# Hull-stripping wall climber: product brief

**Who needs it, and why**
- Repair yards strip ships' hulls from staging and lifts, which is slow and risky.
- We want a tethered robot that climbs the hull, strips paint and rust with high-pressure water, and sucks up the spoil.

**Work targets**
- Strip at least 300 mm wide in one pass
- Travel of at least 10 m/min, with turns of 0.8 m radius or less at the robot's centre
- Steel hull: flat, vertical or overhead, curved to 4.5 m radius either way, weld beads to 3 mm
- Cleaning head: 2,500 hours before its bearings need changing

**Holding on**
- Carries 130 kg of hoses and tether up a wet vertical side
- Pull-off safety factor of at least 3, also with the power off
- Can break its own hold by remote control
- Two safety ropes stay rigged. Each has an absorber that limits it to 4 kN

**Limits**
- Within 1,400 × 660 × 500 mm in every working position
- No more than 115 kg without hoses
- IP65; salt water, paint chips and rust

**Dock equipment it must fit**
- Pump: 280 MPa, up to 45 L/min; 9/16 inch coned nipple, M26 × 1.5 gland
- Vacuum unit: two 63 mm hoses
- Supply: 48 V DC, 1,600 W continuous; 50 m tether, 22 mm thick, with two 16 mm² cores

**Business**
- 30 robots a year
- Works cost of €55,000 or less, without dock equipment; no tooling that 30 a year can't repay
- We build yard machinery: own machining, fabrication and assembly, with regular foundries, moulders, forges, coaters, gear cutters, electronics assemblers and high-pressure specialists.

## Design

## What the wall asks for

At the brief's limits, robot and hoses weigh 115 + 130 = 245 kg, or 2,400 N. Overhead this pulls the robot off. On a ship's side it must be held by tyre friction alone, which is harder. Wet paint gives a coefficient of perhaps 0.35 to 0.5.

The water sets the second load. At 280 MPa it leaves at √(2 × 280 × 10⁶ / 1,000) = 748 m/s. Twelve 0.35 mm nozzles pass about 12 × 0.096 mm² × 748 m/s × 0.75 = 39 L/min, within the pump's 45. They push the head off with about 0.65 kg/s × 748 × cos 35° = 400 N.

| Question | Chosen | Rejected, and why |
|---|---|---|
| Adhesion | Permanent magnets beside the wheels | Electromagnets let go when power fails. Suction at 0.1 bar under a 0.11 m² head gives only 1.1 kN. |
| Turning | Both axles steer 30° | Skid steering drags all tyres sideways, using the friction that holds the robot up. One steered axle turns in about 1.4 m. |
| Cleaning | Two small rotors side by side | One 300 mm rotor makes the head about 124 mm longer. The wheelbase grows with it, and so does the float needed on curved plate. |
| Suction outlets | Elbows turned along the travel | Turned sideways they reach 250 + 76 + 50 = 376 mm from the middle, or 752 mm overall. |

## Magnets that clear the welds

Each wheel has a row of five neodymium blocks, arranged so that the strong side faces the hull. The tyres give about 1.5 mm, which leaves 6 mm between magnet and plate. I estimate 2.25 kN per row, 9 kN in all, still to be measured.

The head's springs take 1,140 N of that from the wheels, so 7,860 N remains. The friction needed is 2,400 / 7,860 = 0.31. More magnet would raise the mass and the force needed for release, yet weld beads overhead call for a third more pull, as the check below shows.

The box under the magnets clears flat plate by 6.2 − 1.5 = 4.7 mm. Its ends rise 4 mm to suit curved plate.

## Two drive modules, three points of support

Both ends use the same module, which saves programming and spares. A 400 W servo with brake drives a 20:1 planetary gearbox, a chain and two spur stages:

- Ratio: 20 × 45/18 × 61/19 = 160.5
- Speed: 3,000 / 160.5 = 18.7 rpm, or 11.7 m/min on 200 mm tyres
- Torque needed per axle: 2,400 / 2 × 0.1 m = 120 N m, before the skirt's drag; available: 160 rated, 280 peak
- Chain at the peak: 280 / 8.03 / 0.0214 m = 1,630 N, against 7,900 N breaking load

A differential rated at 400 N m lets the wheels turn at different speeds in a bend.

Each module hangs on a crossed-roller ring. Peak traction gives 2,800 N × 0.247 m = 690 N m there, half of the ring's static 1,370. A self-locking 3,000 N actuator has a lever arm of at least 56 mm at either end of travel, or 168 N m before friction. I rate it at 130. Scrubbing the tyres on dry plate needs about 3,930 N × 0.6 × 0.019 m = 45 N m.

Module B can roll 4.9° either way, so all four tyres touch a curved hull. A shim locks module A's roll.

## A head that follows the plate

The nozzle bars are 160 mm long on axes 170 mm apart, and pass each other at any angle without timing. Jets pointing straight down would then leave a strip in the middle. I lean them outward by 35°, so the outer ring reaches 61 + 39 × tan 35° = 88 mm. The fields overlap, and the strip is 2 × (85 + 88) = 346 mm wide.

On 4.5 m plate the head must move (400² − 77²) / 9,000 = 17 mm, plus 3 mm on a weld. Its two posts allow 24 mm down and 27 mm up. Two rollers in a rocking bogie set the nozzles' distance. A rubber skirt on a sprung hoop seals the edge, and vents in the lid help the vacuum unit's breaker to limit the suction.

The third 400 W servo turns both rotors at 3,000 / 2 × 45/40 = 1,690 rpm, with about 2 N m between them. Seal friction must be tried against that.

## Keeping 280 MPa in

Each rotor is fed through a 4 mm stem. Water pushes it down with 280 × 12.6 mm² = 3.5 kN, which a roller thrust bearing carries. A 5 mm stem would push with 5.5 kN. Fixed joints, apart from the nozzles', seal on 60° cones, with weep holes at the blocks' and caps' ports.

The pressure parts are stainless steel 420 in the parts list. The order calls for 15-5PH aged H1025, autofrettaged at 550 MPa and proof-tested at 420 MPa. A high-pressure specialist does this.

## Pieces and processes at 30 a year

The cost aim rules out casting patterns and special motors. Gear cases are milled from blocks, and all three servos are the same 400 W size.

| Pieces | Material | Process and what it asks |
|---|---|---|
| Frame, decks, gear cases | 6061 | Milled; bearing seats and joint face in one set-up |
| Spindles, levers, anchors | 7075 | Turned or milled |
| Wheel drives' gears and shafts | 42CrMo4 | Turned, hobbed, induction-hardened |
| Shroud and ducts | 304 | Laser-cut, bent or rolled, welded; post seats bored afterwards |
| Motor guards | 5052 | Laser-cut, bent, welded |
| Magnet boxes, yokes | 304, S235 | Laser-cut and welded; milled |
| Covers | ASA | Thermoformed with 3° draft, 1° at the window, on a simple tool |
| Tyres, skirt | Natural rubber | Compression-moulded |
| Pressure parts | 420, ordered as above | Turned or milled, bores kept straight |
| Head springs | Spring steel | Coiled, shot-peened, preset |

Motors, gearboxes, differentials, actuators, bearings, seals, magnets, nozzles and drives are bought.

## Hoses and cables

When the robot travels across a ship's side, the safety ropes take the two upper deck eyes. Hoses and tether hang from the lower two, so both axles share them. In a climb straight up, they hang from the lower module's bracket. Overhead, they hang from two diagonally opposite eyes by a bridle with 1,000 mm legs, which pass the covers with about 20 mm to spare, and the ropes take the other two eyes. The tether is clamped under deck B, and a link cable runs to deck A. At 35 A the 50 m of 16 mm² cores lose about 3.8 V. Cables to the modules pass near the steering axes, with slack for 30°.

## Building and opening it

1. Fit the decks with steering and electronics to the frame.
2. Build the head and lift it in from below. Its bushings line up on the posts before they are screwed down.
3. Pin on the modules, then wire and close the covers.
4. Fit the magnets late, away from loose steel, and the wheels last, since they hide the magnets' screws.

For service, each deck's cover comes off with 15 screws. The chain is reset with the module's wheels and motor guard off.

## Check against the brief

| Target | Verdict |
|---|---|
| 300 mm strip | Met: 346 mm; evenness in the middle to be tested, as must how well it strips and sucks up the spoil at 10 m/min |
| 10 m/min | Met: 11.7 m/min at rated motor speed |
| 0.8 m turn | Met: 0.70 m |
| 4.5 m radius | Met, with the tyres' give: the head needs 17 mm and has 24 and 27. Set diagonally on the curve, module B needs 800 / 9,000 rad = 5.1° of roll and has 4.9°; the tyres' 1.5 mm takes the rest |
| 3 mm beads | Met on flat plate, with 4.7 mm. Missed on curved plate: at 4.5 m radius along the travel, about 2.7 mm is left on round plate, and about 1 mm at the magnet boxes' outer ends on hollow plate. The boxes must sit 1.5 mm higher, as stronger magnets and the weight on a wall squash the tyres about 0.8 mm more, and their ends rise 2 mm more. The larger magnets this takes fit only with the wheels further out and the cheeks and carriers cut back. Jack A's rod, outboard of its axle, has 14.5 − (530² − 400²) / 9,000 = 1.1 mm on hollow plate, so it must draw in 3 mm more |
| 2,500 h bearings | To be tested; estimate 3,000 h |
| 130 kg on a wet side | Missed on beads with the most slippery paint, by estimate, and to be tested elsewhere; friction needed 0.31 before the skirt's drag, which must be measured, and an estimated 0.38 with an axle on a 4 mm bead. Slippery paint may not give that. At 0.35 it slides on the bead, so the magnets must pull 2,400 / 0.35 − 2,400 / 0.38 = 540 N more there |
| Pull-off factor 3 | Missed overhead and across a ship's side, by estimate. A straight pull gives 7,860 / 2,400 = 3.3, power on or off. With the hoses on one side's eyes, module A alone resists the tilt, as B rolls freely: 3,930 × 0.182 / (1,200 × 0.182 + 1,275 × 0.141) = 1.8. So overhead the hoses' bridle goes to two diagonally opposite eyes; the pull is then central, and 3.3 holds on smooth plate. An axle on a 4 mm bead loses 7,860 − 2,400 / 0.38 = 1,540 N of pull, and on 3 mm about 1,200, which leaves (3,930 − 1,200) / 1,200 = 2.3. So the magnets must pull a third more: ((4,500 − 1,200) × 4/3 − 1,140 / 2) / 1,200 = 3.2, to be measured on a bead. Across a ship's side the weight tilts module A: 3,930 × 0.182 / (1,200 × 0.215 + 1,275 × 0.045) = 2.3 on smooth plate. On a 3 mm bead the stronger magnets leave 3,830 N, so the tyres' outer edges must stand 3 × 315 / 3,830 = 0.247 m out, or the pull must rise further |
| Own release | Missed with the stronger magnets: up to 7.0 kN against jack B's 5.0 rated. It needs the larger jack described below, then a test |
| Ropes at 4 kN | To be tested, with a pull of 8 kN on an eye. Eyes and deck threads must bear 2 × 4 = 8 kN, the usual factor in fall arrest; M10 eyes rated at 4 kN would have nothing in hand, so they are M12, rated at 8. A sideways pull loads the thread with 8 × 21 / 10 = 17 kN, and its 20 mm in the deck hold about 50. The deck's edge, 22 mm thick there, leaves 5 mm of wall on either side of the thread, but only 3.4 mm where the gasket's groove crosses it, which the test must prove |
| 1,400 × 660 × 500 mm | Met: about 1,240 × 592 × 443, steered and with the head up |
| 115 kg | To be weighed; estimates run from 90 to 103 kg. Half as much again of the magnets' 9 kg, with yokes and heavier jacks, adds some 8 kg |
| IP65; salt water, paint chips and rust | To be tested. Decks, spindles, rims and some smaller outside pieces are drawn in bare aluminium beside stainless screws, and must be anodised |
| Pump, vacuum unit and tether fittings | Met: M26 × 1.5 port with a cone seat, two 63.5 mm spigots for the 63 mm hoses, and a 22 mm tether clamp |
| 48 V, 1,600 W | To be measured: straight ahead it takes about 1,550 W. Steering at full load would take 3 × 10 A × 48 V + 101 W of steering + about 115 W lost in the tether = 1,656 W. So while it steers, the drives hold each wheel motor to 9 A on average, with its short peaks kept for weld beads: 28 A × 48 V + 101 W + about 100 W = 1,545 W, with 144 N m left per axle. The brakes' 14 W, the boards and the converter's loss come on top, so these current limits may have to come down |
| 30 a year, no heavy tooling | Not costed; the tyres and skirt need compression moulds, and the covers a forming tool, whose prices must be set against 30 a year |
| €55,000 | Not costed; shared modules, stock drives and milled cases serve it, but all pieces must be quoted before release |

The friction margin stays open until the stronger magnets are in, and the ropes must stay on. Release is open too. Jack B stands inboard of its axle, so it needs 4,500 × 800/678 − 1,140 × 400/678 = 4.6 kN, and about 5.2 kN on a floor. It gives 5.0 rated and 5.5 peak. Magnets a third stronger add 1,500 × 800/678 = 1.8 kN, which makes 7.0. As their pull is still an estimate, it must be a jack rated for 8.5, with foot and strap to match.

Still open, and not in the model that follows yet, are the stronger magnets with their boxes, the wheels' wider track, the changes to both jacks and the anodising. A row's pull has to be measured first; the blocks' size, the track and the jack's force are then worked out from it. Until that is done, no robot goes to a yard.

design.py (build123d, millimetres) builds the pieces and their assembly, and ends with product, the parts list, where each made piece names the folder of its shop programs. Its other words: bodies: what moves as one, the first standing still; joins: how the copies of a body hold; joints: a tree, each at 0 in the pose drawn; stops: copies that meet at the end of a range; loops: pins that close a linkage; couples: gears, screws, belts and cables; rolls: how it runs on the floor; springs: their two ends; cables: drawn only; order: each copy with the way it comes from, and how far; show: about six seconds of the product at work; along: threaded on before the wire is fixed; bends: pressed aside as the other moves; carries: the load of its use; yearly: how many are made in a year; spec: the ratings, loads, sizes and flows of such a product; drives: what moves each axis; tools: tool points with their payload; tolerances: datums, sizes and fits that matter, by piece. Part 1 of 5:

FILE: design.py
"""Magnetic wall-climbing robot that strips ship hulls with two rotors of water jets."""

from functools import cache
from math import acos, asin, atan2, cos, degrees, dist, pi, radians, sin, sqrt, tan

from build123d import *


# ---------------------------------------------------------------- layout
AXLE_X = 400  # axles, from the head
PIVOT_INSET = 15  # the steering axes lie so far inboard of the axles, which keeps their rings under the decks
PIVOT_X = AXLE_X - PIVOT_INSET
STEER_B, STEER_MAX = -5, 30
TYRE_D, TYRE_W, OVER_TYRES = 200, 76, 364
AXLE_Z = TYRE_D / 2
SEAT, TIGHT = 0.01, 0.015  # m5 bearing seats stand so much over size, and N7 housings under
SLIDE, LEAD_IN = 0.01, 0.8  # H7 housings, in which an outer ring slides, are so much over size; their chamfer
SLIP = 0.04  # clearance of a pilot or a keyed seat
DOWEL_D, DOWEL_FLOAT = 4, 0.5  # one dowel of each pair stands in a slot, with so much room toward the other and away from it
PITCH = {3: 0.5, 4: 0.7, 5: 0.8, 6: 1, 8: 1.25, 10: 1.5, 12: 1.75, 14: 2}
CLEAR = {3: 3.4, 4: 4.5, 5: 5.5, 6: 6.6, 8: 9, 10: 11}
HEAD_D = {3: 5.5, 4: 7, 5: 8.5, 6: 10, 8: 13, 10: 16}
KEY_AF = {3: 2.5, 4: 3, 5: 4, 6: 5, 8: 6, 10: 8, 14: 12}
FINE = 1.5  # pitch of connectors and pressure fittings


def polar(r, angle, centre=(0, 0)):
    return (centre[0] + r * cos(radians(angle)), centre[1] + r * sin(radians(angle)))


def circle_of(r, count, first=0, centre=(0, 0)):
    return [polar(r, first + k * 360 / count, centre) for k in range(count)]


def four(a, b, centre=(0, 0)):
    return [(centre[0] + i * a, centre[1] + j * b) for i in (-1, 1) for j in (-1, 1)]


def about(centre, points):
    return [(centre[0] + x, centre[1] + y) for x, y in points]


def taper(d0, d1):
    """The length of a 60 degree cone between two diameters."""
    return (d0 - d1) / 2 / tan(radians(30))


def bearing_to(a, b):
    return degrees(atan2(b[1] - a[1], b[0] - a[0]))


# ---------------------------------------------------------------- wheels
RIM_D, DISH_D, DISH_DEPTH, WEB = 176, 150, 33, 12
RIM_HOLES, RIM_HOLE_D, RIM_HOLE_R, RIM_CLOCK = 5, 28, 58, 25
HUB_PCD, HUB_SPIGOT, HUB_FLANGE, HUB_BOSS, HUB_BORE = 64, 44, 80, 40, 25
CHEVRONS, GROOVE_W, GROOVE_DEPTH, GROOVE_FLANK = 24, 1, 3, 25  # the flanks lean to leave the mould
WHEEL_Y = OVER_TYRES / 2 - TYRE_W  # inner face
WEB_Y = OVER_TYRES / 2 - DISH_DEPTH - WEB
HUB_SCREWS = circle_of(HUB_PCD / 2, RIM_HOLES, 180 / RIM_HOLES)

# ---------------------------------------------------------------- drive module, measured from the middle of its axle
CHAIN_PITCH, CHAIN_LINKS, SPROCKET_Z = 9.525, 30, 14  # No. 35 chain
INPUT, CHAIN_SPAN = (105, 67), (CHAIN_LINKS - SPROCKET_Z) / 2 * CHAIN_PITCH
TAKE_UP = (-0.5, 1.5)  # the gearmotor slides so far, to set the chain to 1.5 of sag until it has worn by 1 %
MOTOR = (INPUT[0] + CHAIN_SPAN, INPUT[1])
FAST_M, INPUT_Z, LAY_Z = 1.5, 18, 45  # first spur stage
SLOW_M, PINION_Z, CROWN_Z = 2, 19, 61  # second spur stage
BACKLASH, PLANETARY = 0.1, 20
INPUT_TEETH, PINION_TEETH, LAY_W, LAY_BORE = (-1, 11), (10, 27), 11, 20  # where the teeth begin and end
SHRINK = 0.04  # the lay gear is shrunk on, and carries 150 N m without its key
GEAR_SHOULDERS, END_FLOAT = (-1.5, 27.5), 0.1  # where the gear shafts' bearings stop, and their play at each end
SPLINE_M, SPLINE_Z, SPLINE_Y, SPLINE_NECK = 1, 22, (10, 24.5), 19.4  # the half shafts' hardened splines
INPUT_D, SPROCKET_BORE = 20, 16  # the input shaft under its seal, and at its end
FAST_SPAN, SLOW_SPAN = FAST_M * (INPUT_Z + LAY_Z) / 2, SLOW_M * (PINION_Z + CROWN_Z) / 2
REACH = dist((0, 0), INPUT)
LAY = polar(SLOW_SPAN, bearing_to((0, 0), INPUT) - degrees(acos((SLOW_SPAN**2 + REACH**2 - FAST_SPAN**2) / (2 * SLOW_SPAN * REACH))))
AXLE_RATIO = PLANETARY * LAY_Z / INPUT_Z * CROWN_Z / PINION_Z
CASE_R, CASE_HALF, CASE_WALL, CASE_SPLIT = 77, 26, 10, -14
CASE_TOP, CASE_END, CASE_CORNER = 100, 130, 16
CASE_SPIGOT, CASE_PAD, PLUG_Z = 6, 3, 8  # the axle tubes' pilots, the pad behind the far bearings, and the oil plug
CASE_SCREWS = [*(polar(71, a) for a in (100, 150, 200, 250, 300)), (60, 89), (105, 92), (115, 27), (88, -12)]
CASE_DOWELS = [polar(71, 175), (74, 89)]
NECK_SCREWS, NECK_L, NECK_SEAL_Z = four(17, 17, INPUT), 30, 11
CROWN_SCREWS, CROWN_W, CROWN_BORE = circle_of(36, 6), 16, 54
CHEEK_Y, CHEEK_T, CARRIER_T, CARRIER_R = 40, 6, 10, 82
HOUSING_X, HOUSING_Z, TOP_T = (-100, 46), (-78, 97), 17
CARRIER_Y = CHEEK_Y + CHEEK_T
FLANGE_Y = CARRIER_Y + CARRIER_T
TUBE_PILOT, TUBE_FLANGE_T, TUBE_END, TUBE_SCREWS = 64, 9, 122, circle_of(40.5, 6, 30)
TUBE_NOSE = CHEEK_Y + 1.2  # clear of the case, however thin cheek and carrier come
INNER_BEARING_Y, OUTER_BEARING_Y, HUB_Y, HUB_L = 47, 100, 113, 30
TOP_SCREWS = [(x, HOUSING_Z[1] - TOP_T / 2) for x in (-86, -30, 30)]
FOOT_T, FOOT_TOP, CHEEK_FOOT = 18, -21, -49  # the cheeks and carriers end above the magnets
FOOT_SCREWS = [(HOUSING_X[0] + FOOT_T / 2, z) for z in (HOUSING_Z[0] + FOOT_T / 2, FOOT_TOP - FOOT_T / 2)]
HOSE_HOLE, HOSE_D, BRACKET_T, BRACKET_SCREWS = (-74, 0), 32, 8, four(20, 25, (-74, 0))
ROLL_Z, ROLL_D, ROLL_GAP, LUG_X, LUG_T, LUG_W = 115, 16, 2.5, 28, 14, 32  # roll joint
SHIM_SCREWS = [(0, -35), (0, 35)]
# A magnet pack is a Halbach row whose ends rise, to clear a plate of 4 m radius. The tyres give 1.5 under it,
# and it then pulls 2.25 kN over a gap of 6 and passes a weld bead of 4
MAGNETS = {"Magnet": (50, 35), "Side magnet": (25, 33), "End magnet": (25, 31)}  # length and height, from the middle outward
MAGNET_W, MAGNET_Y, MAGNET_GAP, YOKE_T, SHELL_T = 60, 42.5, 7.5, 8, 1
GLUE_GAP, FLOOR_GAP = 0.4, 0.3  # beside and under each block: room for its own 0.1, the slots' play, the weld's pull and the epoxy
MIDDLE_HALF, POCKET_WALL = MAGNETS["Magnet"][0] / 2, SHELL_T + 2 * GLUE_GAP
SIDE_MAGNET_X = MIDDLE_HALF + POCKET_WALL + MAGNETS["Side magnet"][0] / 2
END_MAGNET_X = SIDE_MAGNET_X + POCKET_WALL + (MAGNETS["Side magnet"][0] + MAGNETS["End magnet"][0]) / 2
PARTITIONS = [s * (x - (MAGNETS[piece][0] + POCKET_WALL) / 2) for s in (-1, 1) for piece, x in (("Side magnet", SIDE_MAGNET_X), ("End magnet", END_MAGNET_X))]
PARTITION_H, PARTITION_TAB = 32, 16
YOKE_L, YOKE_Z = 2 * (END_MAGNET_X + SHELL_T) + MAGNETS["End magnet"][0], MAGNET_GAP + MAGNETS["Magnet"][1] - AXLE_Z
YOKE_LUG_X, YOKE_LUG_T, YOKE_LUG_H = (39, 67), 14, 20
YOKE_SCREWS = [(s * x, YOKE_Z + YOKE_T + YOKE_LUG_H / 2) for s in (-1, 1) for x in (46, 60)]
SHELL_SCREWS = (10, MAGNET_W - 10)
PLATE_X, GUARD_Z, PLATE_Y, PLATE_T = (70, 230), (7, 123), -70, 20
CHAIN_ROOM_R, CHAIN_ROOM, CHAIN_COVER_R, CHAIN_COVER_H, CHAIN_COVER_T, CHAIN_EYE, COVER_SPAN = 32.5, 12, 30, 26, 2, 22, CHAIN_SPAN + 1
TAB_T, TAB_SCREWS = 4, four(11, 35.5, (COVER_SPAN / 2, 0))  # the tab under the chain cover is like the upper one
SLIDE_D, SLIDE_EARS, SLIDE_T, SLIDE_PLAY, SLIDE_SCREWS = 66, (40, 85), PLATE_T - CHAIN_ROOM, 0.1, four(11, 37.5)  # the gearmotor's slide
SERVO_SIZE, SERVO_PILOT, SERVO_SHAFT, SERVO_SCREWS = 60, 50, 14, circle_of(35, 4, 45)  # 60-frame servo face
GEARBOX_L, GEARBOX_PILOT, GEARBOX_SCREWS, WHEEL_MOTOR_L = 54, 40, circle_of(26, 4, 45), 116  # the motor with its brake
SPROCKET_D, SPROCKET_L, TOOTH_W, SPROCKET_SPACER = 47, 20, 4.3, 6
SPROCKET_SEAT, ROTOR_SEAT = SPROCKET_SPACER + SPROCKET_L - 0.5, 21.5  # how far the shafts stand out
BELT_PITCH, PULLEY_Z, BELT_SET = 5, 20, 2  # HTD 5M; the rotor motor slides to tighten it
GUARD_T, GUARD_FLANGE_T = 2, 6
GUARD = [(230, PLATE_Y), (230, 106), (148, 106), (148, 68), (54, 68), (54, 18), (124, 18), (144, -2), (144, PLATE_Y)]
GUARD_SCREWS = [(x, z) for x in (152, 187, 222) for z in (15, 115)] + [(222, 65)]
GUARD_SOCKET = (118, 90)  # on the far side
JACK, JACK_W, JACK_H, JACK_ROD, JACK_STROKE = (-122, -22), 36, 125, 20, 50
JACK_SCREWS = four(10, 13)  # in its face
STRAP_W, STRAP_T, STRAP_FOOT, STRAP_SCREWS = 33, 2.5, 38, four(9, 31)

# ---------------------------------------------------------------- frame, decks and covers
FRAME_L, FRAME_W, FRAME_R, FRAME_T, FRAME_Z, FRAME_EDGE = 420, 360, 100, 20, 235, 1.5
OPENING_L, OPENING_W, OPENING_R = 320, 244, 45
DECK_Z, DECK_T, DECK_R, DECK_CENTRE, DECK_START = FRAME_Z + FRAME_T, 16, 120, 325, 161
DECK_TOP = DECK_Z + DECK_T
DECK_BOLTS = [(x, y) for x in (180, 198) for y in (-85, 0, 85)]
COVER_H, COVER_T, COVER_FLANGE, COVER_DRAFT, COVER_SWEEP, COVER_EDGE = 102, 2.4, 11, 3, 62, 9
GASKET_INSET, GASKET_W, GASKET_T, GASKET_GROOVE = 11.5, 3.5, 2, (5.5, 1.6)  # squeezed by a fifth, inside the screws
COVER_SCREW_R, COVER_SCREW_X = DECK_R - COVER_FLANGE / 2, DECK_START + COVER_FLANGE / 2
COVER_SCREWS = [
    *((COVER_SCREW_X, COVER_SCREW_R * k / 3) for k in (-3, -1, 1, 3)),
    *((COVER_SCREW_X + (DECK_CENTRE - COVER_SCREW_X) * k / 3, s * COVER_SCREW_R) for k in (1, 2) for s in (-1, 1)),
    *(polar(COVER_SCREW_R, a, (DECK_CENTRE, 0)) for a in range(-90, 91, 30)),
]
WINDOW, WINDOW_SIZE = (260, 46), (82, 32)
PAD_X, PAD_H, PAD_PROUD = (200, 312), 70, 0.5  # the flat pad round the window, whose top edge is a ledge
PAD_DRAFT, PAD_RAMP = 1, 45
# The safety ropes go to the two upper eyes, each through a tear-web energy absorber that holds it to 4 kN.
# Hoses and tether hang from the two lower eyes by a bridle, which shares their weight between the axles
EYE_X, EYE_Z, EYE_THREAD, EYE_REACH, ABSORBER = 312, 5, (12, 22), 21, 4000  # the eyes are rated at twice the absorber's force
EYE_BOSS = (24, 30, 6)  # under the deck: wide, long and deep, so that the eye's collar bears all round
PIVOT = (PIVOT_X, 0)
# Crossed roller ring RU85: its inner ring is tapped and hangs under the deck, its outer ring is counterbored and turns with the spindle
RING_D, RING_BORE, RING_T, RING_SCREWS, SPINDLE_SCREWS = 120, 55, 15, circle_of(32.5, 8, 22.5), circle_of(52.5, 8, 22.5)
RING_BOSS, RING_SPIGOT, SPINDLE_RELIEF = (78, 1), 3, (90, 0.5)  # deck and spindle each touch one ring only
SLEWING_Z = DECK_Z - RING_BOSS[1] - RING_T
SPINDLE_D, SPINDLE_FLANGE_T, SPINDLE_RIM, SPINDLE_STEM, TONGUE_W, SPINDLE_Z = 126, 7, 2, 30, 60, AXLE_Z + HOUSING_Z[1] + ROLL_GAP
LEVER_L, LEVER_W, LEVER_T, LEVER_SQUARE, LEVER_ANGLE, LEVER_Z = 65, 22, 20, 22, 125, DECK_TOP + 2
SQUARE_PLAY = 0.08  # between spindle and lever, whose set screw takes it up
SPINDLE_SQUARE = LEVER_SQUARE - SQUARE_PLAY
# Both eyes of a steering actuator lie in forks, whose pins are in double shear
ANCHOR, EYE_T, FORK_T, FORK_BACK, PIN_D, PIN_L = (202, -60), 16, 7, (26, 46), 10, 30
ANCHOR_X, ANCHOR_W, ANCHOR_WALL, ANCHOR_SCREWS = (-19, 13.5), 28, 8, [(x, y) for x in (-12.5, 7) for y in (-7.5, 7.5)]
ANCHOR_AIM = Pos(*ANCHOR) * Rot(0, 0, bearing_to(ANCHOR, polar(LEVER_L, LEVER_ANGLE, PIVOT)))
STOP_R, STOP_D, STOP_L = 58, 12, 30
STOP_PINS = [polar(STOP_R, LEVER_ANGLE + s * (STEER_MAX + 0.2 + degrees(asin((LEVER_W + STOP_D) / 2 / STOP_R))), PIVOT) for s in (-1, 1)]
BRIDGE_W, BRIDGE_T, BRIDGE_H, BRIDGE_SCREWS = 24, 2, 27, [(-6, -45), (6, -45)]
SOCKETS = [((229, -80), 25), ((265, -74), 25), ((288, -92), 12), ((314, -66), 16)]  # places and threads
CONNECTORS = {"Connector": (16, 18, 13), "Jack connector": (12, 14, 11), "Link connector": (25, 22, 15), "Tether connector": (25, 30, 18)}  # thread, body, and the cable's height
SOCKET_USES = {"A": ("rotor", "link", "jack", "motor"), "B": ("link", "tether", "jack", "motor")}
PLUGS = {"rotor": "Connector", "motor": "Connector", "jack": "Jack connector", "link": "Link connector", "tether": "Tether connector"}
TETHER_D, CLAMP, CLAMP_SIZE, CLAMP_SCREWS = 22, (SOCKETS[1][0][0], 90), (50, 30, 36), [(-16.5, 0), (16.5, 0)]  # DIN 3015 group 3
CONTACTOR, CONTACTOR_D, CONTACTOR_H, CONTACTOR_EAR = (356, -72), 40, 48, 24
DRIVES, DRIVE_SIZE, DRIVE_EAR = [(255, 56), (255, 85)], (80, 26, 56), 36
TERMINALS, TERMINAL_EAR, TERMINAL_W, TERMINAL_H = (318, -40), 25, 24, 26
BOARD, BOARD_SIZE, BOARD_T, BOARD_HOLES, STANDOFF_H = (255, 66), (104, 64), 1.6, four(48, 28), 60
BOARD_PLUGS = {"actuator": (-34, -25), "jack": (-22, -25), "brake": (-10, -25), "sensor": (4, -25), "bus": (25, -25), "supply": (44, -8)}
LINK_D, CLIPS = 14, [(-90, 172), (90, 172)]  # the cable between the decks
ROLL_MAX = degrees(asin((ROLL_Z - HOUSING_Z[1]) / dist((0, 0), (TONGUE_W / 2, AXLE_Z + ROLL_Z - SPINDLE_Z))) - atan2(AXLE_Z + ROLL_Z - SPINDLE_Z, TONGUE_W / 2))

# ---------------------------------------------------------------- cleaning head, measured from the hull
ROTOR_Y, POST_Y = 85, 154
FLOAT = (-24, 27)  # on a plate of 4 m radius the head sinks 18.3 or rises 20.3, and a weld bead of 4 adds 2
SHROUD_R, SHROUD_T, LID_R, LID_T, LID_Z, LID_END = 100, 2, 103, 6, 112, 174
LID_TOP = LID_Z + LID_T
VENTS, VENT_D = four(90, ROTOR_Y), 9  # with the breaker of the vacuum unit on the dock, they keep the suction to 0.1 bar
BRIM_R, BRIM_T, BRIM_Z = 128, 4, 62
BRIM_SCREWS = [(s * 115, y) for s in (-1, 1) for y in (-55, 0, 55)] + [p for a in (20, 50) for p in four(*polar(115, a, (0, ROTOR_Y)))]
SKIRT_R, SKIRT_T, SKIRT_LOBE_Y, SKIRT_WAIST_R, SKIRT_BEAD = 213, 2.8, 83, 90, (4, 3)
SKIRT_RING_T, SKIRT_RING_R = 8, (106, 127)
SKIRT_RING_Z = BRIM_Z - SKIRT_T + 0.5 - SKIRT_RING_T  # it squeezes the rubber by 0.5
CASTERS, CASTER_D, CASTER_W, CASTER_SPACER = (-77, 77), 62, 24, 2  # two rollers between the rotors set the nozzles' standoff
CASTER_CHEEK_T, CASTER_CHEEK_R, CASTER_GAP = 4, 13, CASTER_W + 2 * CASTER_SPACER
# The rollers run in a bogie, so that they share the head's load on a weld bead, and the posts are spared its moment
BOGIE_Z, BOGIE_ROCK, BOGIE_UNDER, BOGIE_STOP_X = 76, 2.5, 61, 26
HANGER_SIZE, HANGER_R, HANGER_SCREWS, BOGIE_BUSH = (64, 66, 8), 14, four(24, 26), (16, 18, 24, 12)  # the bush: bore, outside, flange, length
BELLY_R, NECK_R, SHELF_Z, ROOT_Z = 156, 141, 15.5, 11  # the middle of the skirt's wall
SKIRT = [(SKIRT_RING_R[0], BRIM_Z - SKIRT_T / 2), (134, BRIM_Z - SKIRT_T / 2, 2), (136, 46, 3), (BELLY_R, 40, 10), (BELLY_R, SHELF_Z, 6), (NECK_R, SHELF_Z, 0.6), (NECK_R, ROOT_Z, 0.6), (190, SKIRT_T / 2, 20), (SKIRT_R + 5, SKIRT_T / 2)]
HEEL = [(NECK_R - SKIRT_T / 2, SHELF_Z - 1), (NECK_R - SKIRT_T / 2, 8), (NECK_R, 0), (NECK_R + 3, 0), (NECK_R + 5, ROOT_Z - 1), (NECK_R, ROOT_Z)]  # the rib that seals under the lip's root
# A hoop in the bellows bears the suction and the drag of the lip. Its springs keep the heel on a curved hull with 150 N
HOOP_R, HOOP_Z, HOOP_EAR_D, HOOP_EAR_T, HOOP_HOLE, HOOP_TRAVEL = (131, 148), (8, 28), 22, 6, 12.5, (-7, 8)
HOOP_SLOT = 1.5  # its holes reach so much further toward the middle, so that it grows freely in the 80 C chamber
GUIDE_R, GUIDE_D, GUIDE_SHOULDER = 116, 10, 15
HOOP_GUIDES = [*four(GUIDE_R, 75), (0, -ROTOR_Y - GUIDE_R), (0, ROTOR_Y + GUIDE_R)]
HOOP_SPRING_D, HOOP_SPRING_WIRE, HOOP_SPRING_COILS, HOOP_SPRING_FREE, HOOP_SPRING_L = 19, 1.6, 5, 35, SKIRT_RING_Z - HOOP_Z[1]
DUCT_T, DUCT_W, DUCT_NECK, DUCT_KNEE, DUCT_TOP, DUCT_FOOT = 2, 112, 74, 138, 236, 198
ELBOW_Y, ELBOW_Z, ELBOW_D, ELBOW_WALL, ELBOW_R, SPIGOT_L, DUCT_LID_T = 250, 322, 63.5, 1.5, 76, 50, 4
SPIGOT_GROOVES, SPIGOT_GROOVE = range(12, 45, 8), (2, 0.5)
ROTOR_M, ROTOR_Z, CENTRE_Z, ROTOR_GEAR_W, ROTOR_GEAR_Z, ROTOR_BORE = 2, 40, 45, 12, 141, 17
CENTRE_HUB_D, CENTRE_FLANGE, CENTRE_SCREWS = 26, (44, 4), circle_of(17.5, 4, 45)  # the steel hub of the acetal gear
CENTRE_BACKLASH = 0.3  # its teeth are so much thinner, as it outgrows the case when the jets warm both
TUB_SIZE, TUB_H, TUB_FLOOR, TUB_COVER_T, TUB_BOLTS = (108, 264, 49), 40, 19, 10, four(45, 61)
TUB_DOWELS, TUB_SUMP, TUB_BOSS = [(-45, -45), (45, 45)], 6, 48
TUB_TOP = LID_TOP + TUB_H + TUB_COVER_T
BEVEL_SIZE, BEVEL_SCREWS, BEVEL_PILOT, BEVEL_RATIO = (90, 100, 92), four(34, 34), 50, 2
BEVEL_Z, ROTOR_MOTOR_Z, ROTOR_MOTOR_L = 215, 305, 86
HOUSING_SIZE, HOUSING_WALL, HOUSING_L, TIE_RODS = (100, 80), 4, 121, four(39, 29)
MOTOR_PLATE_T, BELT_CASE_T, BELT_CASE_Z, BASE_T = 9, 20, 171, 5
BELT_CASE_SCREWS = [(s * 44, z) for s in (-1, 1) for z in (196, 258, 318)]
FINS, FIN_GAP, FIN_H, END_CAP_T = 11, 3.5, 6, 12
SWIVEL_D, SWIVEL_TOP, SWIVEL_CAP_TOP, SWIVEL_SCREWS = 44, 258, 282, circle_of(28, 4, 45)
THRUST_Z, UPPER_BEARING_Z, SHAFT_TOP, SHAFT_BORE, SHAFT_FLATS = 174, 191, 210, 4, (80, 92)
SHAFT_END_D, SHAFT_TRACK, SWIVEL_BORE, GREASE_Z, WEEP_Z, WEEP_D = 14, (16, 108), 35, 186, 212.5, 3
RING_GAP = 1  # under the outer ring of each rotor bearing, which floats and takes none of the thrust
# The water pushes the 4 mm stem down with 3.5 kN, which its roller thrust bearing carries for 3000 hours
SEAL_Z, SEAL_D, SEAL_L, STEM_D, STEM_BORE, STEM_PORT, STEM_CONE = 231, 9, 7, 4, 2, 18, (5.8, 4.6)
STEM_PILOT, BACKUP_PILOT, PILOT_L, PILOT_PLAY = 11, 13, 4, 0.015  # ground pilots centre stem, backup ring and cap
# The bars are shorter than the rotors are apart, so they pass each other at any angle
BAR_L, BAR_D, BAR_Z, BAR_BORE, BAR_FLAT, BAR_HUB, BAR_HUB_FLAT, BAR_PORT = 160, 32, 39, 3, 15, (54, 26), 25, 15
PLUG_THREAD, PLUG_PORT, PLUG_CONE = (8, 1), 10, (5, 3.6)
# All six jets of a bar lean outward: they sweep rings 7 apart, from 53 to 88 round their rotor, so the two fields overlap
NOZZLE_COUNT, NOZZLE_OUTER, NOZZLE_STEP, NOZZLE_TILT = 6, 61, 7, 35
NOZZLE_PORT, NOZZLE_FEED, NOZZLE_SPOT = 9, 2.5, 13
BLOCK_X, BLOCK_Y, BLOCK_Z, BLOCK_H, CROSS_Z, TUBE_D, TUBE_BORE = (-18, 36), (17, 25), 338, 52, 372, 14, 5
PORT_D, CROSS_PORT_D, PORT_DEPTH, COLLAR_END = 26, 20, 19, 4  # the 9/16 inch high-pressure port: M26 x 1.5, 19 deep
CONE, RISER_FLATS = (8.5, 6.5), (302, 314)
POST_D, POST_TOP, CAP_D, CAP_H = 16, 416, 42, 18
POST_PILOT, POST_SEAT, POST_SPOT, POST_FOOT_H = 14, 32, (33, 1), 8  # the lid is bored and spot-faced for both feet in one set-up, after welding
CAP_SLIT, CAP_SCREW = 1.5, (9, 12.5)  # the cap is a clamp collar; where its screw's head bears
BUSHING_L, LONG_BUSHING_L, BUSHING_D, BUSHING_FLANGE = 37, 70, 28, (48, 6)  # LMF16UU above the frame, and LMF16LUU below it
BUSHING_SCREWS, CLIP_T = circle_of(19, 4, 45), 1.3  # DIN 6799 12
# The two springs give 1140 N, and 850 on a hollow plate, against 410 of the jets, 150 of the skirt and 275 of the head overhead
SPRING_D, SPRING_WIRE, SPRING_COILS, SPRING_FREE, SPRING_SEAT_T = 39, 4.3, 10.5, 166, 9
SPRING_GRADE = "oil-tempered wire EN 10270-2 FDSiCr, 1850 MPa"
SPRING_Z = LID_TOP + POST_FOOT_H
SPRING_L = FRAME_Z - BUSHING_FLANGE[1] - SPRING_SEAT_T - SPRING_Z
STOP_RING_Z = DECK_Z + BUSHING_L - FLOAT[0]

# ---------------------------------------------------------------- keys as (shaft, width, middle, length), and end threads as (size, depth)
HUB_KEY, LAY_KEY = (HUB_BORE, 8, HUB_Y + 15.5, 25), (LAY_BORE, 6, 4, 10)
SPROCKET_KEY, ROTOR_KEY = (SPROCKET_BORE, 5, SPROCKET_SEAT - 9, 16), (ROTOR_BORE, 5, ROTOR_GEAR_Z + ROTOR_GEAR_W - 8, 12)
INPUT_KEY, SERVO_KEY = (*SPROCKET_KEY[:2], SPROCKET_KEY[2] - PLATE_Y, SPROCKET_KEY[3]), (SERVO_SHAFT, 5, ROTOR_SEAT - 8, 12)
CENTRE_KEY = (SERVO_SHAFT, 5, TUB_TOP - ROTOR_GEAR_Z - 6.2, 10)
HALF_SHAFT_TAP, INPUT_TAP, POST_TAP = (6, 16), (5, 12), (10, 20)

# ---------------------------------------------------------------- features
UP, DOWN = (Align.CENTER, Align.CENTER, Align.MIN), (Align.CENTER, Align.CENTER, Align.MAX)
X, Y, Z = Vector(1, 0, 0), Vector(0, 1, 0), Vector(0, 0, 1)
CUT = Mode.SUBTRACT


def facing(point, way, across=None):
    """A place whose z points that way."""
    return Plane(point, across or (Y if abs(Vector(way).X) > 0.9 else X), way).location


def on_top(points, z):
    return [Pos(x, y, z) for x, y in points]


def beneath(points, z=0):
    return [facing((x, y, z), -Z) for x, y in points]


def rod(d, z0, z1, at=(0, 0), mode=Mode.ADD):
    with Locations((*at, z0)):
        Cylinder(d / 2, z1 - z0, align=UP, mode=mode)


def block(xs, ys, zs, mode=Mode.ADD):
    with Locations((xs[0], ys[0], zs[0])):
        Box(xs[1] - xs[0], ys[1] - ys[0], zs[1] - zs[0], align=Align.MIN, mode=mode)


def drill(places, d, depth):
    with Locations(*places):
        Cylinder(d / 2, depth, align=DOWN, mode=CUT)


def tap(places, d, depth, pitch=None):
    """A blind thread, with its core hole three pitches deeper."""
    pitch = pitch or PITCH[d]
    drill(places, d, depth)
    drill(places, round((d - pitch) * 10 + 0.01) / 10, depth + 3 * pitch)


def counterbore(places, size, depth, head=None):
    drill(places, CLEAR[size], depth)
    drill(places, HEAD_D[size] + 1, head or size + 0.5)


def countersink(places, size, depth):
    """For ISO 10642 heads."""
    drill(places, CLEAR[size], depth)
    with Locations(*places):
        Cone(size / 2, 1.12 * size, 0.62 * size, align=DOWN, mode=CUT)


def bearing_seat(places, d, depth):
    """An H7 bore with its lead-in."""
    drill(places, d + SLIDE, depth)
    with Locations(*places):
        Cone((d + SLIDE) / 2, (d + SLIDE) / 2 + LEAD_IN, LEAD_IN, align=DOWN, mode=CUT)


def dowel_seats(dowels, depth):
    """A reamed hole locates the piece on one dowel; a slot that points at this hole clocks it on the other."""
    clocking, locating = dowels
    rod(DOWEL_D, 0, depth, locating, CUT)
    with BuildSketch(mode=Mode.PRIVATE) as slot:
        with Locations(clocking):
            SlotCenterToCenter(2 * DOWEL_FLOAT, DOWEL_D + SLIP, rotation=bearing_to(clocking, locating))
    raised(slot.sketch, 0, depth, CUT)


def outline(points, plane=Plane.XY):
    """A face through the points; a third number rounds that corner."""
    face = Face(Wire.make_polygon([(p[0], p[1], 0) for p in points]))
    for x, y, r in (p for p in points if len(p) > 2):
        face = face.fillet_2d(r, [v for v in face.vertices() if dist((v.X, v.Y), (x, y)) < 1e-6])
    return plane * (face if face.normal_at().Z > 0 else -face)


def turned(points, mode=Mode.ADD):
    """Revolves (diameter, z) points about z; a third number is a 45 degree chamfer at that corner."""
    flat, corners = [Vector(p[0] / 2, p[1]) for p in points], []
    for k, p in enumerate(points):
        neighbours = (flat[k - 1], flat[(k + 1) % len(flat)])
        corners += [flat[k] + (n - flat[k]).normalized() * p[2] for n in neighbours] if len(p) > 2 else [flat[k]]
    revolve(outline([(c.X, c.Y) for c in corners], Plane.XZ), Axis.Z, mode=mode)


def square(side, corner):
    return outline([(*p, corner) for p in circle_of(side / sqrt(2), 4, 45)])


def two_flats(across_flats, z0, z1):
    for s in (-1, 1):
        block(sorted((s * across_flats / 2, s * across_flats)), (-across_flats, across_flats), (z0, z1), CUT)


def hexagon(across_flats):
    return outline(circle_of(across_flats / sqrt(3), 6))


def spanner_flats(across_flats, z0, z1):
    with Locations(*(Rot(0, 0, 60 * k) * Pos(0, across_flats / 2 + 10, z0) for k in range(6))):
        Box(across_flats, 20, z1 - z0, align=UP, mode=CUT)


def beside(path, gap):
    """The path moved to its left."""
    ways = [(Vector(b[:2]) - Vector(a[:2])).normalized() for a, b in zip(path, path[1:])]
    lefts = [Vector(-w.Y, w.X) for w in ways]
    moves = [(a + b) / (1 + a.dot(b)) * gap for a, b in zip([lefts[0], *lefts], [*lefts, lefts[-1]])]
    return [(p[0] + m.X, p[1] + m.Y) for p, m in zip(path, moves)]


def bent(path, t, plane=Plane.XY):
    """The section of a sheet along its middle line. The inside radius is t, or a point's third number."""
    sides = []
    for s in (1, -1):
        line = beside(path, s * t / 2)
        for k in range(1, len(path) - 1):
            a, b, c = (Vector(p[:2]) for p in path[k - 1 : k + 2])
            line[k] += ((path[k][2] if len(path[k]) > 2 else t) + (t if (b - a).cross(c - b).Z * s < 0 else 0),)
        sides.append(line)
    return outline(sides[0] + sides[1][::-1], plane)


def oblong(r):
    """The head's plan, r from the two rotor axes."""
    with BuildSketch(mode=Mode.PRIVATE) as plan:
        SlotCenterToCenter(2 * ROTOR_Y, 2 * r, rotation=90)
    return plan.sketch


def gear(module, teeth, backlash=BACKLASH, room=0):
    """Involute teeth of 20 degrees, the first one on +x; room at tips and roots makes the hole for a spline."""
    pitch_r = module * teeth / 2
    base, tip, root, blend = pitch_r * cos(radians(20)), pitch_r + module + room, pitch_r - 1.25 * module + room, 0.3 * module
    involute = lambda r: degrees(tan(a := acos(min(base / r, 1))) - a)
    half = lambda r: degrees((pi * module / 2 - backlash) / (2 * pitch_r)) + involute(pitch_r) - involute(r)
    low = root + 1.3 * blend
    flank = [(root, half(low) + degrees(blend / root)), (root + 0.35 * blend, half(low) + degrees(0.35 * blend / root))]
    flank += [(r, half(r)) for r in (low, (low + pitch_r) / 2, pitch_r, pitch_r + module / 2, tip)]
    edges = []
    for k in range(teeth):
        rise, fall = ([polar(r, 360 * k / teeth + s * a) for r, a in flank] for s in (-1, 1))
        edges += [Edge.make_three_point_arc(*side[i : i + 3]) for side in (rise, fall) for i in (0, 2, 4)]
        edges += [Edge.make_three_point_arc(rise[-1], polar(tip, 360 * k / teeth), fall[-1])]
        edges += [Edge.make_line(fall[0], polar(root, 360 * (k + 1) / teeth - flank[0][1]))]
    face = Face(Wire(edges))
    return face if face.normal_at().Z > 0 else -face


def raised(face, z0, z1, mode=Mode.ADD):
    extrude(Pos(0, 0, z0) * face, z1 - z0, dir=Z, mode=mode)


KEYS = {5: (5, 3, 2.3), 6: (6, 3.5, 2.8), 8: (7, 4, 3.3)}  # DIN 6885: height, depth in the shaft, depth in the hub


def keyseat(d, width, z, length, way=X):
    with BuildSketch(Plane(way * (d / 2 - KEYS[width][1]) + Z * z, Z, way), mode=Mode.PRIVATE) as slot:
        SlotOverall(length, width)
    extrude(slot.sketch, width, dir=way, mode=CUT)


def keyway(key, z0, z1, both=False):
    d, width = key[:2]
    depth = d / 2 + KEYS[width][2]
    rod(d, z0, z1, mode=CUT)
    block((-depth if both else 0, depth), (-width / 2, width / 2), (z0, z1), CUT)


# ---------------------------------------------------------------- standard parts
@cache
def make_screw(kind, d, length):
    head, high = {"Screw": (HEAD_D.get(d), d), "Button screw": (1.9 * d, 0.55 * d), "Flat screw": (2.24 * d, 0), "Set screw": (d, 0)}[kind]
    top = {
        "Screw": [(d, 0), (head, 0), (head, high, 0.1 * d), (0, high)],
        "Button screw": [(d, 0), (head, 0), (head, 0.15 * high), (0.75 * head, 0.7 * high), (0.42 * head, high), (0, high)],
        "Flat screw": [(d, -0.62 * d), (head, 0), (0, 0)],
        "Set screw": [(d, 0), (0, 0)],
    }[kind]
    with BuildPart() as screw:
        turned([(0, -length), (d, -length, min(0.12 * d, 0.6)), *top])
        raised(hexagon(KEY_AF[d] if kind == "Screw" else 0.55 * d), high - 0.45 * d, high, CUT)
    return screw.part


@cache
def make_ring(bore, outside, high):
    """A washer, a lip seal or a pressure seal."""
    with BuildPart() as ring:
        turned([(bore, 0), (outside, 0), (outside, high), (bore, high)])
    return ring.part


@cache
def make_nut(d, across_flats, high):
    with BuildPart() as nut:
        raised(hexagon(across_flats), 0, high)
        rod(d, 0, high, mode=CUT)
    return nut.part


@cache
def make_pin(d, length):
    with BuildPart() as pin:
        turned([(0, 0), (d, 0, d / 20), (d, length, d / 20), (0, length)])
    return pin.part


@cache
def make_key(width, length):
    with BuildPart() as key:
        with BuildSketch():
            SlotOverall(length, width)
        extrude(amount=KEYS[width][0])
    return key.part


BEARINGS = {"6201": (12, 32, 10), "NJ202": (15, 35, 11), "6003": (17, 35, 10), "6006": (30, 55, 13), "6906": (30, 47, 9)}


@cache
def make_bearing(number, inner):
    bore, outside, wide = BEARINGS[number]
    race, lip = bore + 0.32 * (outside - bore), outside - 0.3 * (outside - bore)
    with BuildPart() as ring:
        if inner:
            turned([(bore, 0), (race, 0), (race, wide), (bore, wide)])
        else:
            turned([(race + 0.1, 0.3), (lip, 0.3), (lip, 0), (outside, 0), (outside, wide), (lip, wide), (lip, wide - 0.3), (race + 0.1, wide - 0.3)])
    return ring.part


def make_slewing_ring(inner):
    with BuildPart() as ring:
        if inner:
            turned([(RING_BORE, 0), (79, 0), (79, 4), (85, RING_T / 2), (79, RING_T - 4), (79, RING_T), (RING_BORE, RING_T)])
            drill(on_top(RING_SCREWS, RING_T), 5, RING_T)
        else:
            turned([(RING_D, 0), (91, 0), (79.1, 4), (85.1, RING_T / 2), (79.1, RING_T - 4), (91, RING_T), (RING_D, RING_T)])
            counterbore(on_top(SPINDLE_SCREWS, RING_T), 5, RING_T)
    return ring.part


def make_roll_bush():
    with BuildPart() as bush:
        turned([(ROLL_D, -1.9), (26, -1.9), (26, 0), (20.04, 0), (20.04, LUG_T, 0.4), (ROLL_D, LUG_T)])
    return bush.part


def make_shoulder_screw():
    with BuildPart() as screw:
        turned([(0, -13), (8, -13, 0.6), (8, 0), (PIN_D - SLIP, 0), (PIN_D - SLIP, PIN_L), (16, PIN_L), (16, PIN_L + 7, 0.6), (0, PIN_L + 7)])
        raised(hexagon(5), PIN_L + 3, PIN_L + 7, CUT)
    return screw.part


def make_eye_bolt():
    with BuildPart() as eye:
        turned([(0, 2 - EYE_THREAD[1]), (EYE_THREAD[0], 2 - EYE_THREAD[1], 0.6), (EYE_THREAD[0], 0), (20, 0), (20, 3), (14, 7), (0, 7)])
        with Locations((0, 0, EYE_REACH)):
            Torus(15, 5, rotation=(90, 0, 0))
    return eye.part


PLUG_NOSE, SOCKET_TAIL, REDUCER_H = 15, 8, 4


def plug_end(piece):
    """Where the cable leaves a connector."""
    _, body, drop = CONNECTORS[piece]
    return (body / 2 + PLUG_NOSE, 0, drop)


def make_connector(piece):
    """An angled socket with its plug, whose cable leaves along +x."""
    (d, body, drop), reach = CONNECTORS[piece], plug_end(piece)[0]
    with BuildPart() as connector:
        raised(hexagon(max(d + 3, body + 1)), 0, 2.5)
        rod(d, -SOCKET_TAIL, 0)
        turned([(0, 2.5), (body, 2.5), (body, drop + body / 2, 0.8), (0, drop + body / 2)])
        with Locations(facing((0, 0, drop), X)):
            Cylinder(body / 2 - 1, reach, align=UP)
        extrude(facing((reach - 11, 0, drop), X) * hexagon(body), 9, dir=X)
    return connector.part


def make_reducer():
    with BuildPart() as reducer:
        raised(hexagon(28), 0, REDUCER_H)
        rod(25, -SOCKET_TAIL, 0)
        rod(16, -SOCKET_TAIL, REDUCER_H, mode=CUT)
    return reducer.part


def make_tether_clamp():
    """Its two halves and their cover plate as one, with the cable along y"""
    with BuildPart() as clamp:
        Box(*CLAMP_SIZE, align=UP)
        drill([facing((0, CLAMP_SIZE[1] / 2, CLAMP_SIZE[2] / 2), Y)], TETHER_D, CLAMP_SIZE[1])
        drill(on_top(CLAMP_SCREWS, CLAMP_SIZE[2]), CLEAR[6], CLAMP_SIZE[2])
    return clamp.part


CLIP_REACH = 16


def make_cable_clip():
    """Its screw stands at the origin, and the cable runs along x."""
    with BuildPart() as clip:
        block((-6, 6), (-5, CLIP_REACH), (0, 1.5))
        with Locations(facing((0, CLIP_REACH, LINK_D / 2 + 0.8), X)):
            Cylinder(LINK_D / 2 + 0.8, 12)
            Cylinder(LINK_D / 2, 12, mode=CUT)
        rod(CLEAR[4], 0, 1.5, mode=CUT)
    return clip.part


def make_standoff():
    with BuildPart() as standoff:
        raised(hexagon(5.5), 0, STANDOFF_H)
        rod(3, -6, 0)
        drill([Pos(0, 0, STANDOFF_H)], 3, 8)
    return standoff.part


PULLEY_R, SPROCKET_R = PULLEY_Z * BELT_PITCH / (2 * pi) - 0.57, CHAIN_PITCH / 2 / sin(pi / SPROCKET_Z)


def make_pulley():
    """A flanged stock pulley, HTD 5M."""
    with BuildPart() as pulley:
        with BuildSketch(Plane.XY.offset(7)):
            Circle(PULLEY_R)
            with PolarLocations(PULLEY_R - 0.55, PULLEY_Z):
                Circle(1.6, mode=CUT)
        extrude(amount=10)
        for z in (6, 17):
            rod(2 * PULLEY_R + 6, z, z + 1)
        rod(24, 0, 6)
        keyway(SERVO_KEY, 0, 18)
    return pulley.part


def band(span, r0, r1, z0, z1, mode=Mode.ADD):
    """A closed loop round two wheels."""
    with BuildSketch(mode=Mode.PRIVATE) as loop:
        with Locations((span / 2, 0)):
            SlotCenterToCenter(span, 2 * r1)
            SlotCenterToCenter(span, 2 * r0, mode=CUT)
    raised(loop.sketch, z0, z1, mode)


def make_belt():
    with BuildPart() as belt:  # without its teeth
        band(ROTOR_MOTOR_Z - BEVEL_Z, PULLEY_R + 0.02, PULLEY_R + 1.7, 0, 9)
    return belt.part


def make_sprocket():
    with BuildPart() as sprocket:
        with BuildSketch(Plane.XY.offset(SPROCKET_L - TOOTH_W)):
            Circle(SPROCKET_D / 2)
            for out, r in ((0, 2.6), (2, 3.4)):
                with PolarLocations(SPROCKET_R + out, SPROCKET_Z):
                    Circle(r, mode=CUT)
        extrude(amount=TOOTH_W)
        rod(32, 0, SPROCKET_L - TOOTH_W)
        keyway(SPROCKET_KEY, 0, SPROCKET_L)
    return sprocket.part


def make_chain():
    with BuildPart() as chain:  # the envelope of its links, with room for the teeth
        band(CHAIN_SPAN, SPROCKET_R - 4.5, SPROCKET_R + 4.5, -6, 6)
        band(CHAIN_SPAN, SPROCKET_R - 5, SPROCKET_D / 2 + 0.02, -2.4, 2.4, CUT)
    return chain.part


def servo_body(z0, z1):
    with BuildSketch(mode=Mode.PRIVATE) as section:
        RectangleRounded(SERVO_SIZE, SERVO_SIZE, 7)
    raised(section.sketch, z0, z1)

SIDE_SOCKET = ((-8, 8), (SERVO_SIZE / 2, SERVO_SIZE / 2 + 10), (12 - WHEEL_MOTOR_L, 30 - WHEEL_MOTOR_L))
BACK_SOCKET = ((-24, -8), (-8, 8), (-ROTOR_MOTOR_L - 3, -ROTOR_MOTOR_L))


def make_servo(length, socket):
    """Its face lies at z = 0; the lead is plugged into the socket, a box."""
    with BuildPart() as motor:
        servo_body(-length, 0)
        rod(SERVO_PILOT - SLIP, 0, 3)
        block(*socket)
        turned([(0, -70), (30.2, -70), (30.2, -10), (20.1, -10), (20.1, 3), (0, 3)], CUT)
        drill(on_top(SERVO_SCREWS, 0), 5, 12)
    return motor.part


def servo_shaft_end():
    turned([(0, 0), (20, 0), (20, 4), (SERVO_SHAFT, 4), (SERVO_SHAFT, ROTOR_SEAT, 0.5), (0, ROTOR_SEAT)])
    keyseat(*SERVO_KEY)
    drill([Pos(0, 0, ROTOR_SEAT)], 4, 11)


@cache
def make_servo_shaft():
    with BuildPart() as shaft:
        turned([(0, -69.95), (30, -69.95), (30, -10.05), (20, -10.05), (20, 0), (0, 0)])
        servo_shaft_end()
    return shaft.part


def make_planetary():
    """Its output face lies at z = 0; the motor is screwed to the flange at its back."""
    with BuildPart() as gearbox:
        rod(SERVO_SIZE, -GEARBOX_L, 0)
        servo_body(-GEARBOX_L, 8 - GEARBOX_L)
        rod(GEARBOX_PILOT - SLIP, 0, 3)
        turned([(0, -GEARBOX_L), (SERVO_PILOT, -GEARBOX_L), (SERVO_PILOT, 5 - GEARBOX_L), (26.1, 5 - GEARBOX_L), (26.1, -32), (36.1, -32), (36.1, -12), (22.1, -12), (22.1, 3), (0, 3)], CUT)
        drill(on_top(GEARBOX_SCREWS, 0), 5, 11)
        drill(on_top(SERVO_SCREWS, 8 - GEARBOX_L), CLEAR[5], 8)
    return gearbox.part


def make_planetary_input():
    with BuildPart() as hub:
        rod(26, 4 - GEARBOX_L, -32.05)
        keyway(SERVO_KEY, -GEARBOX_L, -32)
    return hub.part


def make_planetary_output():
    with BuildPart() as shaft:
        turned([(0, -31.95), (36, -31.95), (36, -12.05), (22, -12.05), (22, 0), (SPROCKET_BORE, 0), (SPROCKET_BORE, SPROCKET_SEAT, 0.5), (0, SPROCKET_SEAT)])
        keyseat(*SPROCKET_KEY)
        drill([Pos(0, 0, SPROCKET_SEAT)], 5, 13)
    return shaft.part


def make_differential():
    """z runs along the axle, toward the crown gear."""
    with BuildPart() as case:
        turned([(24.4, -38), (30, -38), (30, -29), (35, -29), (35, -27), (60, -27, 2), (60, 1), (86, 1), (86, 11), (CROWN_BORE - SLIP, 11), (CROWN_BORE - SLIP, 27), (35, 27), (35, 29), (30, 29), (30, 38), (24.4, 38), (24.4, 24), (42.1, 24), (42.1, -24), (24.4, -24)])
        drill(on_top(CROWN_SCREWS, 11), 6, 10)
    return case.part


@cache
def make_side_gear():
    with BuildPart() as side_gear:
        turned([(0, 0.05), (24, 0.05), (42, 14), (42, 23.95), (0, 23.95)])
        raised(gear(SPLINE_M, SPLINE_Z, backlash=0, room=0.15), 7, 24, CUT)
    return side_gear.part


def make_jack():
    """Stands on z = 0, with its motor toward -x."""
    with BuildPart() as jack:
        with BuildSketch():
            RectangleRounded(30, JACK_W, 5)
        extrude(amount=JACK_H - 25)
        with BuildSketch(mode=Mode.PRIVATE) as plan:
            with Locations((-43, 0)):
                Circle(JACK_W / 2 + 1)
            with Locations((-14, 0)):
                Rectangle(58, JACK_W)
        with BuildSketch(mode=Mode.PRIVATE) as seam:
            add(plan.sketch)
            offset(amount=-0.5, mode=CUT)
        raised(plan.sketch, JACK_H - 25, JACK_H)
        rod(38, JACK_H - 90, JACK_H - 25, (-43, 0))
        rod(21.8, JACK_H, JACK_H + 5)
        raised(seam.sketch, JACK_H - 8.6, JACK_H - 8, CUT)
        for d, depth, mode in ((6, 2, CUT), (5.4, 1.6, Mode.ADD)):  # the gear cover's screws
            with Locations(*on_top(four(12.5, 10, (-39, 0)), JACK_H - 2)):
                Cylinder(d / 2, depth, align=UP, mode=mode)
        rod(JACK_ROD + 0.1, 0, JACK_H - 35, mode=CUT)
        drill(beneath(JACK_SCREWS), 5, 10)
    return jack.part


def make_jack_rod():
    with BuildPart() as ram:
        turned([(0, -FOOT_T - 6), (JACK_ROD, -FOOT_T - 6, 2), (JACK_ROD, JACK_H - 35), (0, JACK_H - 35)])
    return ram.part


ACTUATOR_L = 134


def actuator_eye(way):
    rod(20, 0.2 - EYE_T / 2, EYE_T / 2 - 0.2)
    block(sorted((0, 15 * way)), (-6, 6), (-5, 5))
    rod(PIN_D, -EYE_T, EYE_T, mode=CUT)


def make_actuator():
    """Its rear eye is the origin; the rod leaves along +x, and the motor lies on top."""
    with BuildPart() as actuator:
        actuator_eye(1)
        with BuildSketch(Plane.YZ.offset(15)):
            with Locations((0, 16)):
                SlotCenterToCenter(32, 36, rotation=90)
        extrude(amount=24)
        with Locations(facing((15, 0, 0), X)):
            Cylinder(14, ACTUATOR_L - 15, align=UP)
        with Locations(facing((15, 0, 32), X)):
            Cylinder(17.5, 88, align=UP)
        drill([facing((ACTUATOR_L, 0, 0), X)], 15.1, ACTUATOR_L - 36)
    return actuator.part


def make_actuator_rod():
    with BuildPart() as ram:
        actuator_eye(-1)
        with Locations(facing((-12, 0, 0), -X)):
            Cylinder(7.5, 102, align=UP)
    return ram.part


def make_angle_sensor():
    with BuildPart() as sensor:
        turned([(0, 0), (BRIDGE_W, 0), (BRIDGE_W, 11, 1), (0, 11)])
        drill(beneath([(-8, 0), (8, 0)]), 3, 6)
    return sensor.part


def make_drive():
    """A servo drive or the converter, on its edge, with a socket at its +x end."""
    long, wide, high = DRIVE_SIZE
    with BuildPart() as drive:
        Box(long, wide, 3, align=UP)
        Box(long - 16, wide, high, align=UP)
        block((long / 2 - 8, long / 2 - 4), (-11, -5), (14, high - 6))
        drill(on_top([(-DRIVE_EAR, 0), (DRIVE_EAR, 0)], 3), CLEAR[3], 3)
    return drive.part


def make_terminal_block():
    with BuildPart() as terminals:
        Box(2 * TERMINAL_EAR + 8, TERMINAL_W, 3, align=UP)
        Box(2 * TERMINAL_EAR - 8, TERMINAL_W, TERMINAL_H, align=UP)
        drill(on_top([(-TERMINAL_EAR, 0), (TERMINAL_EAR, 0)], 3), CLEAR[3], 3)
    return terminals.part


def make_contactor():
    with BuildPart() as contactor:
        with BuildSketch():
            SlotCenterToCenter(2 * CONTACTOR_EAR, 10)
        extrude(amount=3)
        turned([(0, 0), (CONTACTOR_D, 0), (CONTACTOR_D, CONTACTOR_H, 1.5), (0, CONTACTOR_H)])
        drill(on_top([(-CONTACTOR_EAR, 0), (CONTACTOR_EAR, 0)], 3), CLEAR[3], 3)
    return contactor.part


def make_magnet(piece):
    """It hangs from y = 0."""
    with BuildPart() as magnet:
        Box(*MAGNETS[piece], MAGNET_W, align=(Align.CENTER, Align.MAX, Align.MIN))
    return magnet.part


def make_weld_bend():
    rise = ELBOW_Z - ELBOW_R - DUCT_TOP - DUCT_LID_T
    with BuildPart() as bend:
        with BuildSketch(Plane.XY.offset(rise)) as section:
            Circle(ELBOW_D / 2)
            Circle(ELBOW_D / 2 - ELBOW_WALL, mode=CUT)
        revolve(axis=Axis((ELBOW_R, 0, rise), Y), revolution_arc=90)
        extrude(section.sketch, rise, dir=-Z)
    return bend.part


def make_caster():
    with BuildPart() as roller:
        turned([(18.1, -10), (22, -10), (22, -CASTER_W / 2), (CASTER_D, -CASTER_W / 2, 2), (CASTER_D, CASTER_W / 2, 2), (22, CASTER_W / 2), (22, 10), (18.1, 10)])
    return roller.part


def make_caster_hub():
    with BuildPart() as hub:
        turned([(10.05, -CASTER_W / 2), (18, -CASTER_W / 2), (18, CASTER_W / 2), (10.05, CASTER_W / 2)])
    return hub.part


def make_nozzle():
    """z = 0 is the mouth of its port; it seals on its nose."""
    with BuildPart() as nozzle:
        raised(hexagon(8), 0.5, 4)
        rod(6, -6.2, 0.5)
        rod(4.4, -NOZZLE_PORT, -6.2)
        turned([(0, -NOZZLE_PORT), (2.5, -NOZZLE_PORT), (2.5, 1), (0.35, 2), (0.35, 4), (0, 4)], CUT)
    return nozzle.part


def make_bar_plug():
    """z = 0 is the mouth of its port."""
    d, (mouth, tip) = PLUG_THREAD[0], PLUG_CONE
    with BuildPart() as plug:
        turned([*cone_end(-PLUG_PORT, 1, 6.6, 0, (mouth, tip)), (6.6, -6), (d, -6), (d, 0, 0.5), (0, 0)])
        raised(hexagon(4), -4, 0, CUT)
    return plug.part


def make_port_plug():
    """z = 0 is the mouth of its port."""
    with BuildPart() as plug:
        turned([*cone_end(-PORT_DEPTH, 1, 12, 0), (12, -14), (TUBE_D, -14), (TUBE_D, 1), (0, 1)])
        raised(hexagon(17), 1, 7)
    return plug.part


def make_inlet_gland():
    """z = 0 is the mouth of its port. It bears on the back of the nipple's screwed collar, 20.6 x 15, which lies in its recess."""
    with BuildPart() as nut:
        turned([(21, GLAND_TIP, 0.3), (PORT_D, GLAND_TIP, 1), (PORT_D, 3), (30, 3, 1), (30, 15, 1), (14.7, 15, 0.3), (14.7, 2), (21, 2)])
        spanner_flats(27, 3, 15)
    return nut.part


def make_grease_nipple():
    """z = 0 is the mouth of its hole."""
    with BuildPart() as nipple:
        turned([(0, -4), (6, -4), (6, 0.5), (4, 0.5), (4, 6), (6.5, 7.5), (6.5, 9), (4, 10.5), (0, 10.5)])
        raised(hexagon(7), 0.5, 3.5)
    return nipple.part
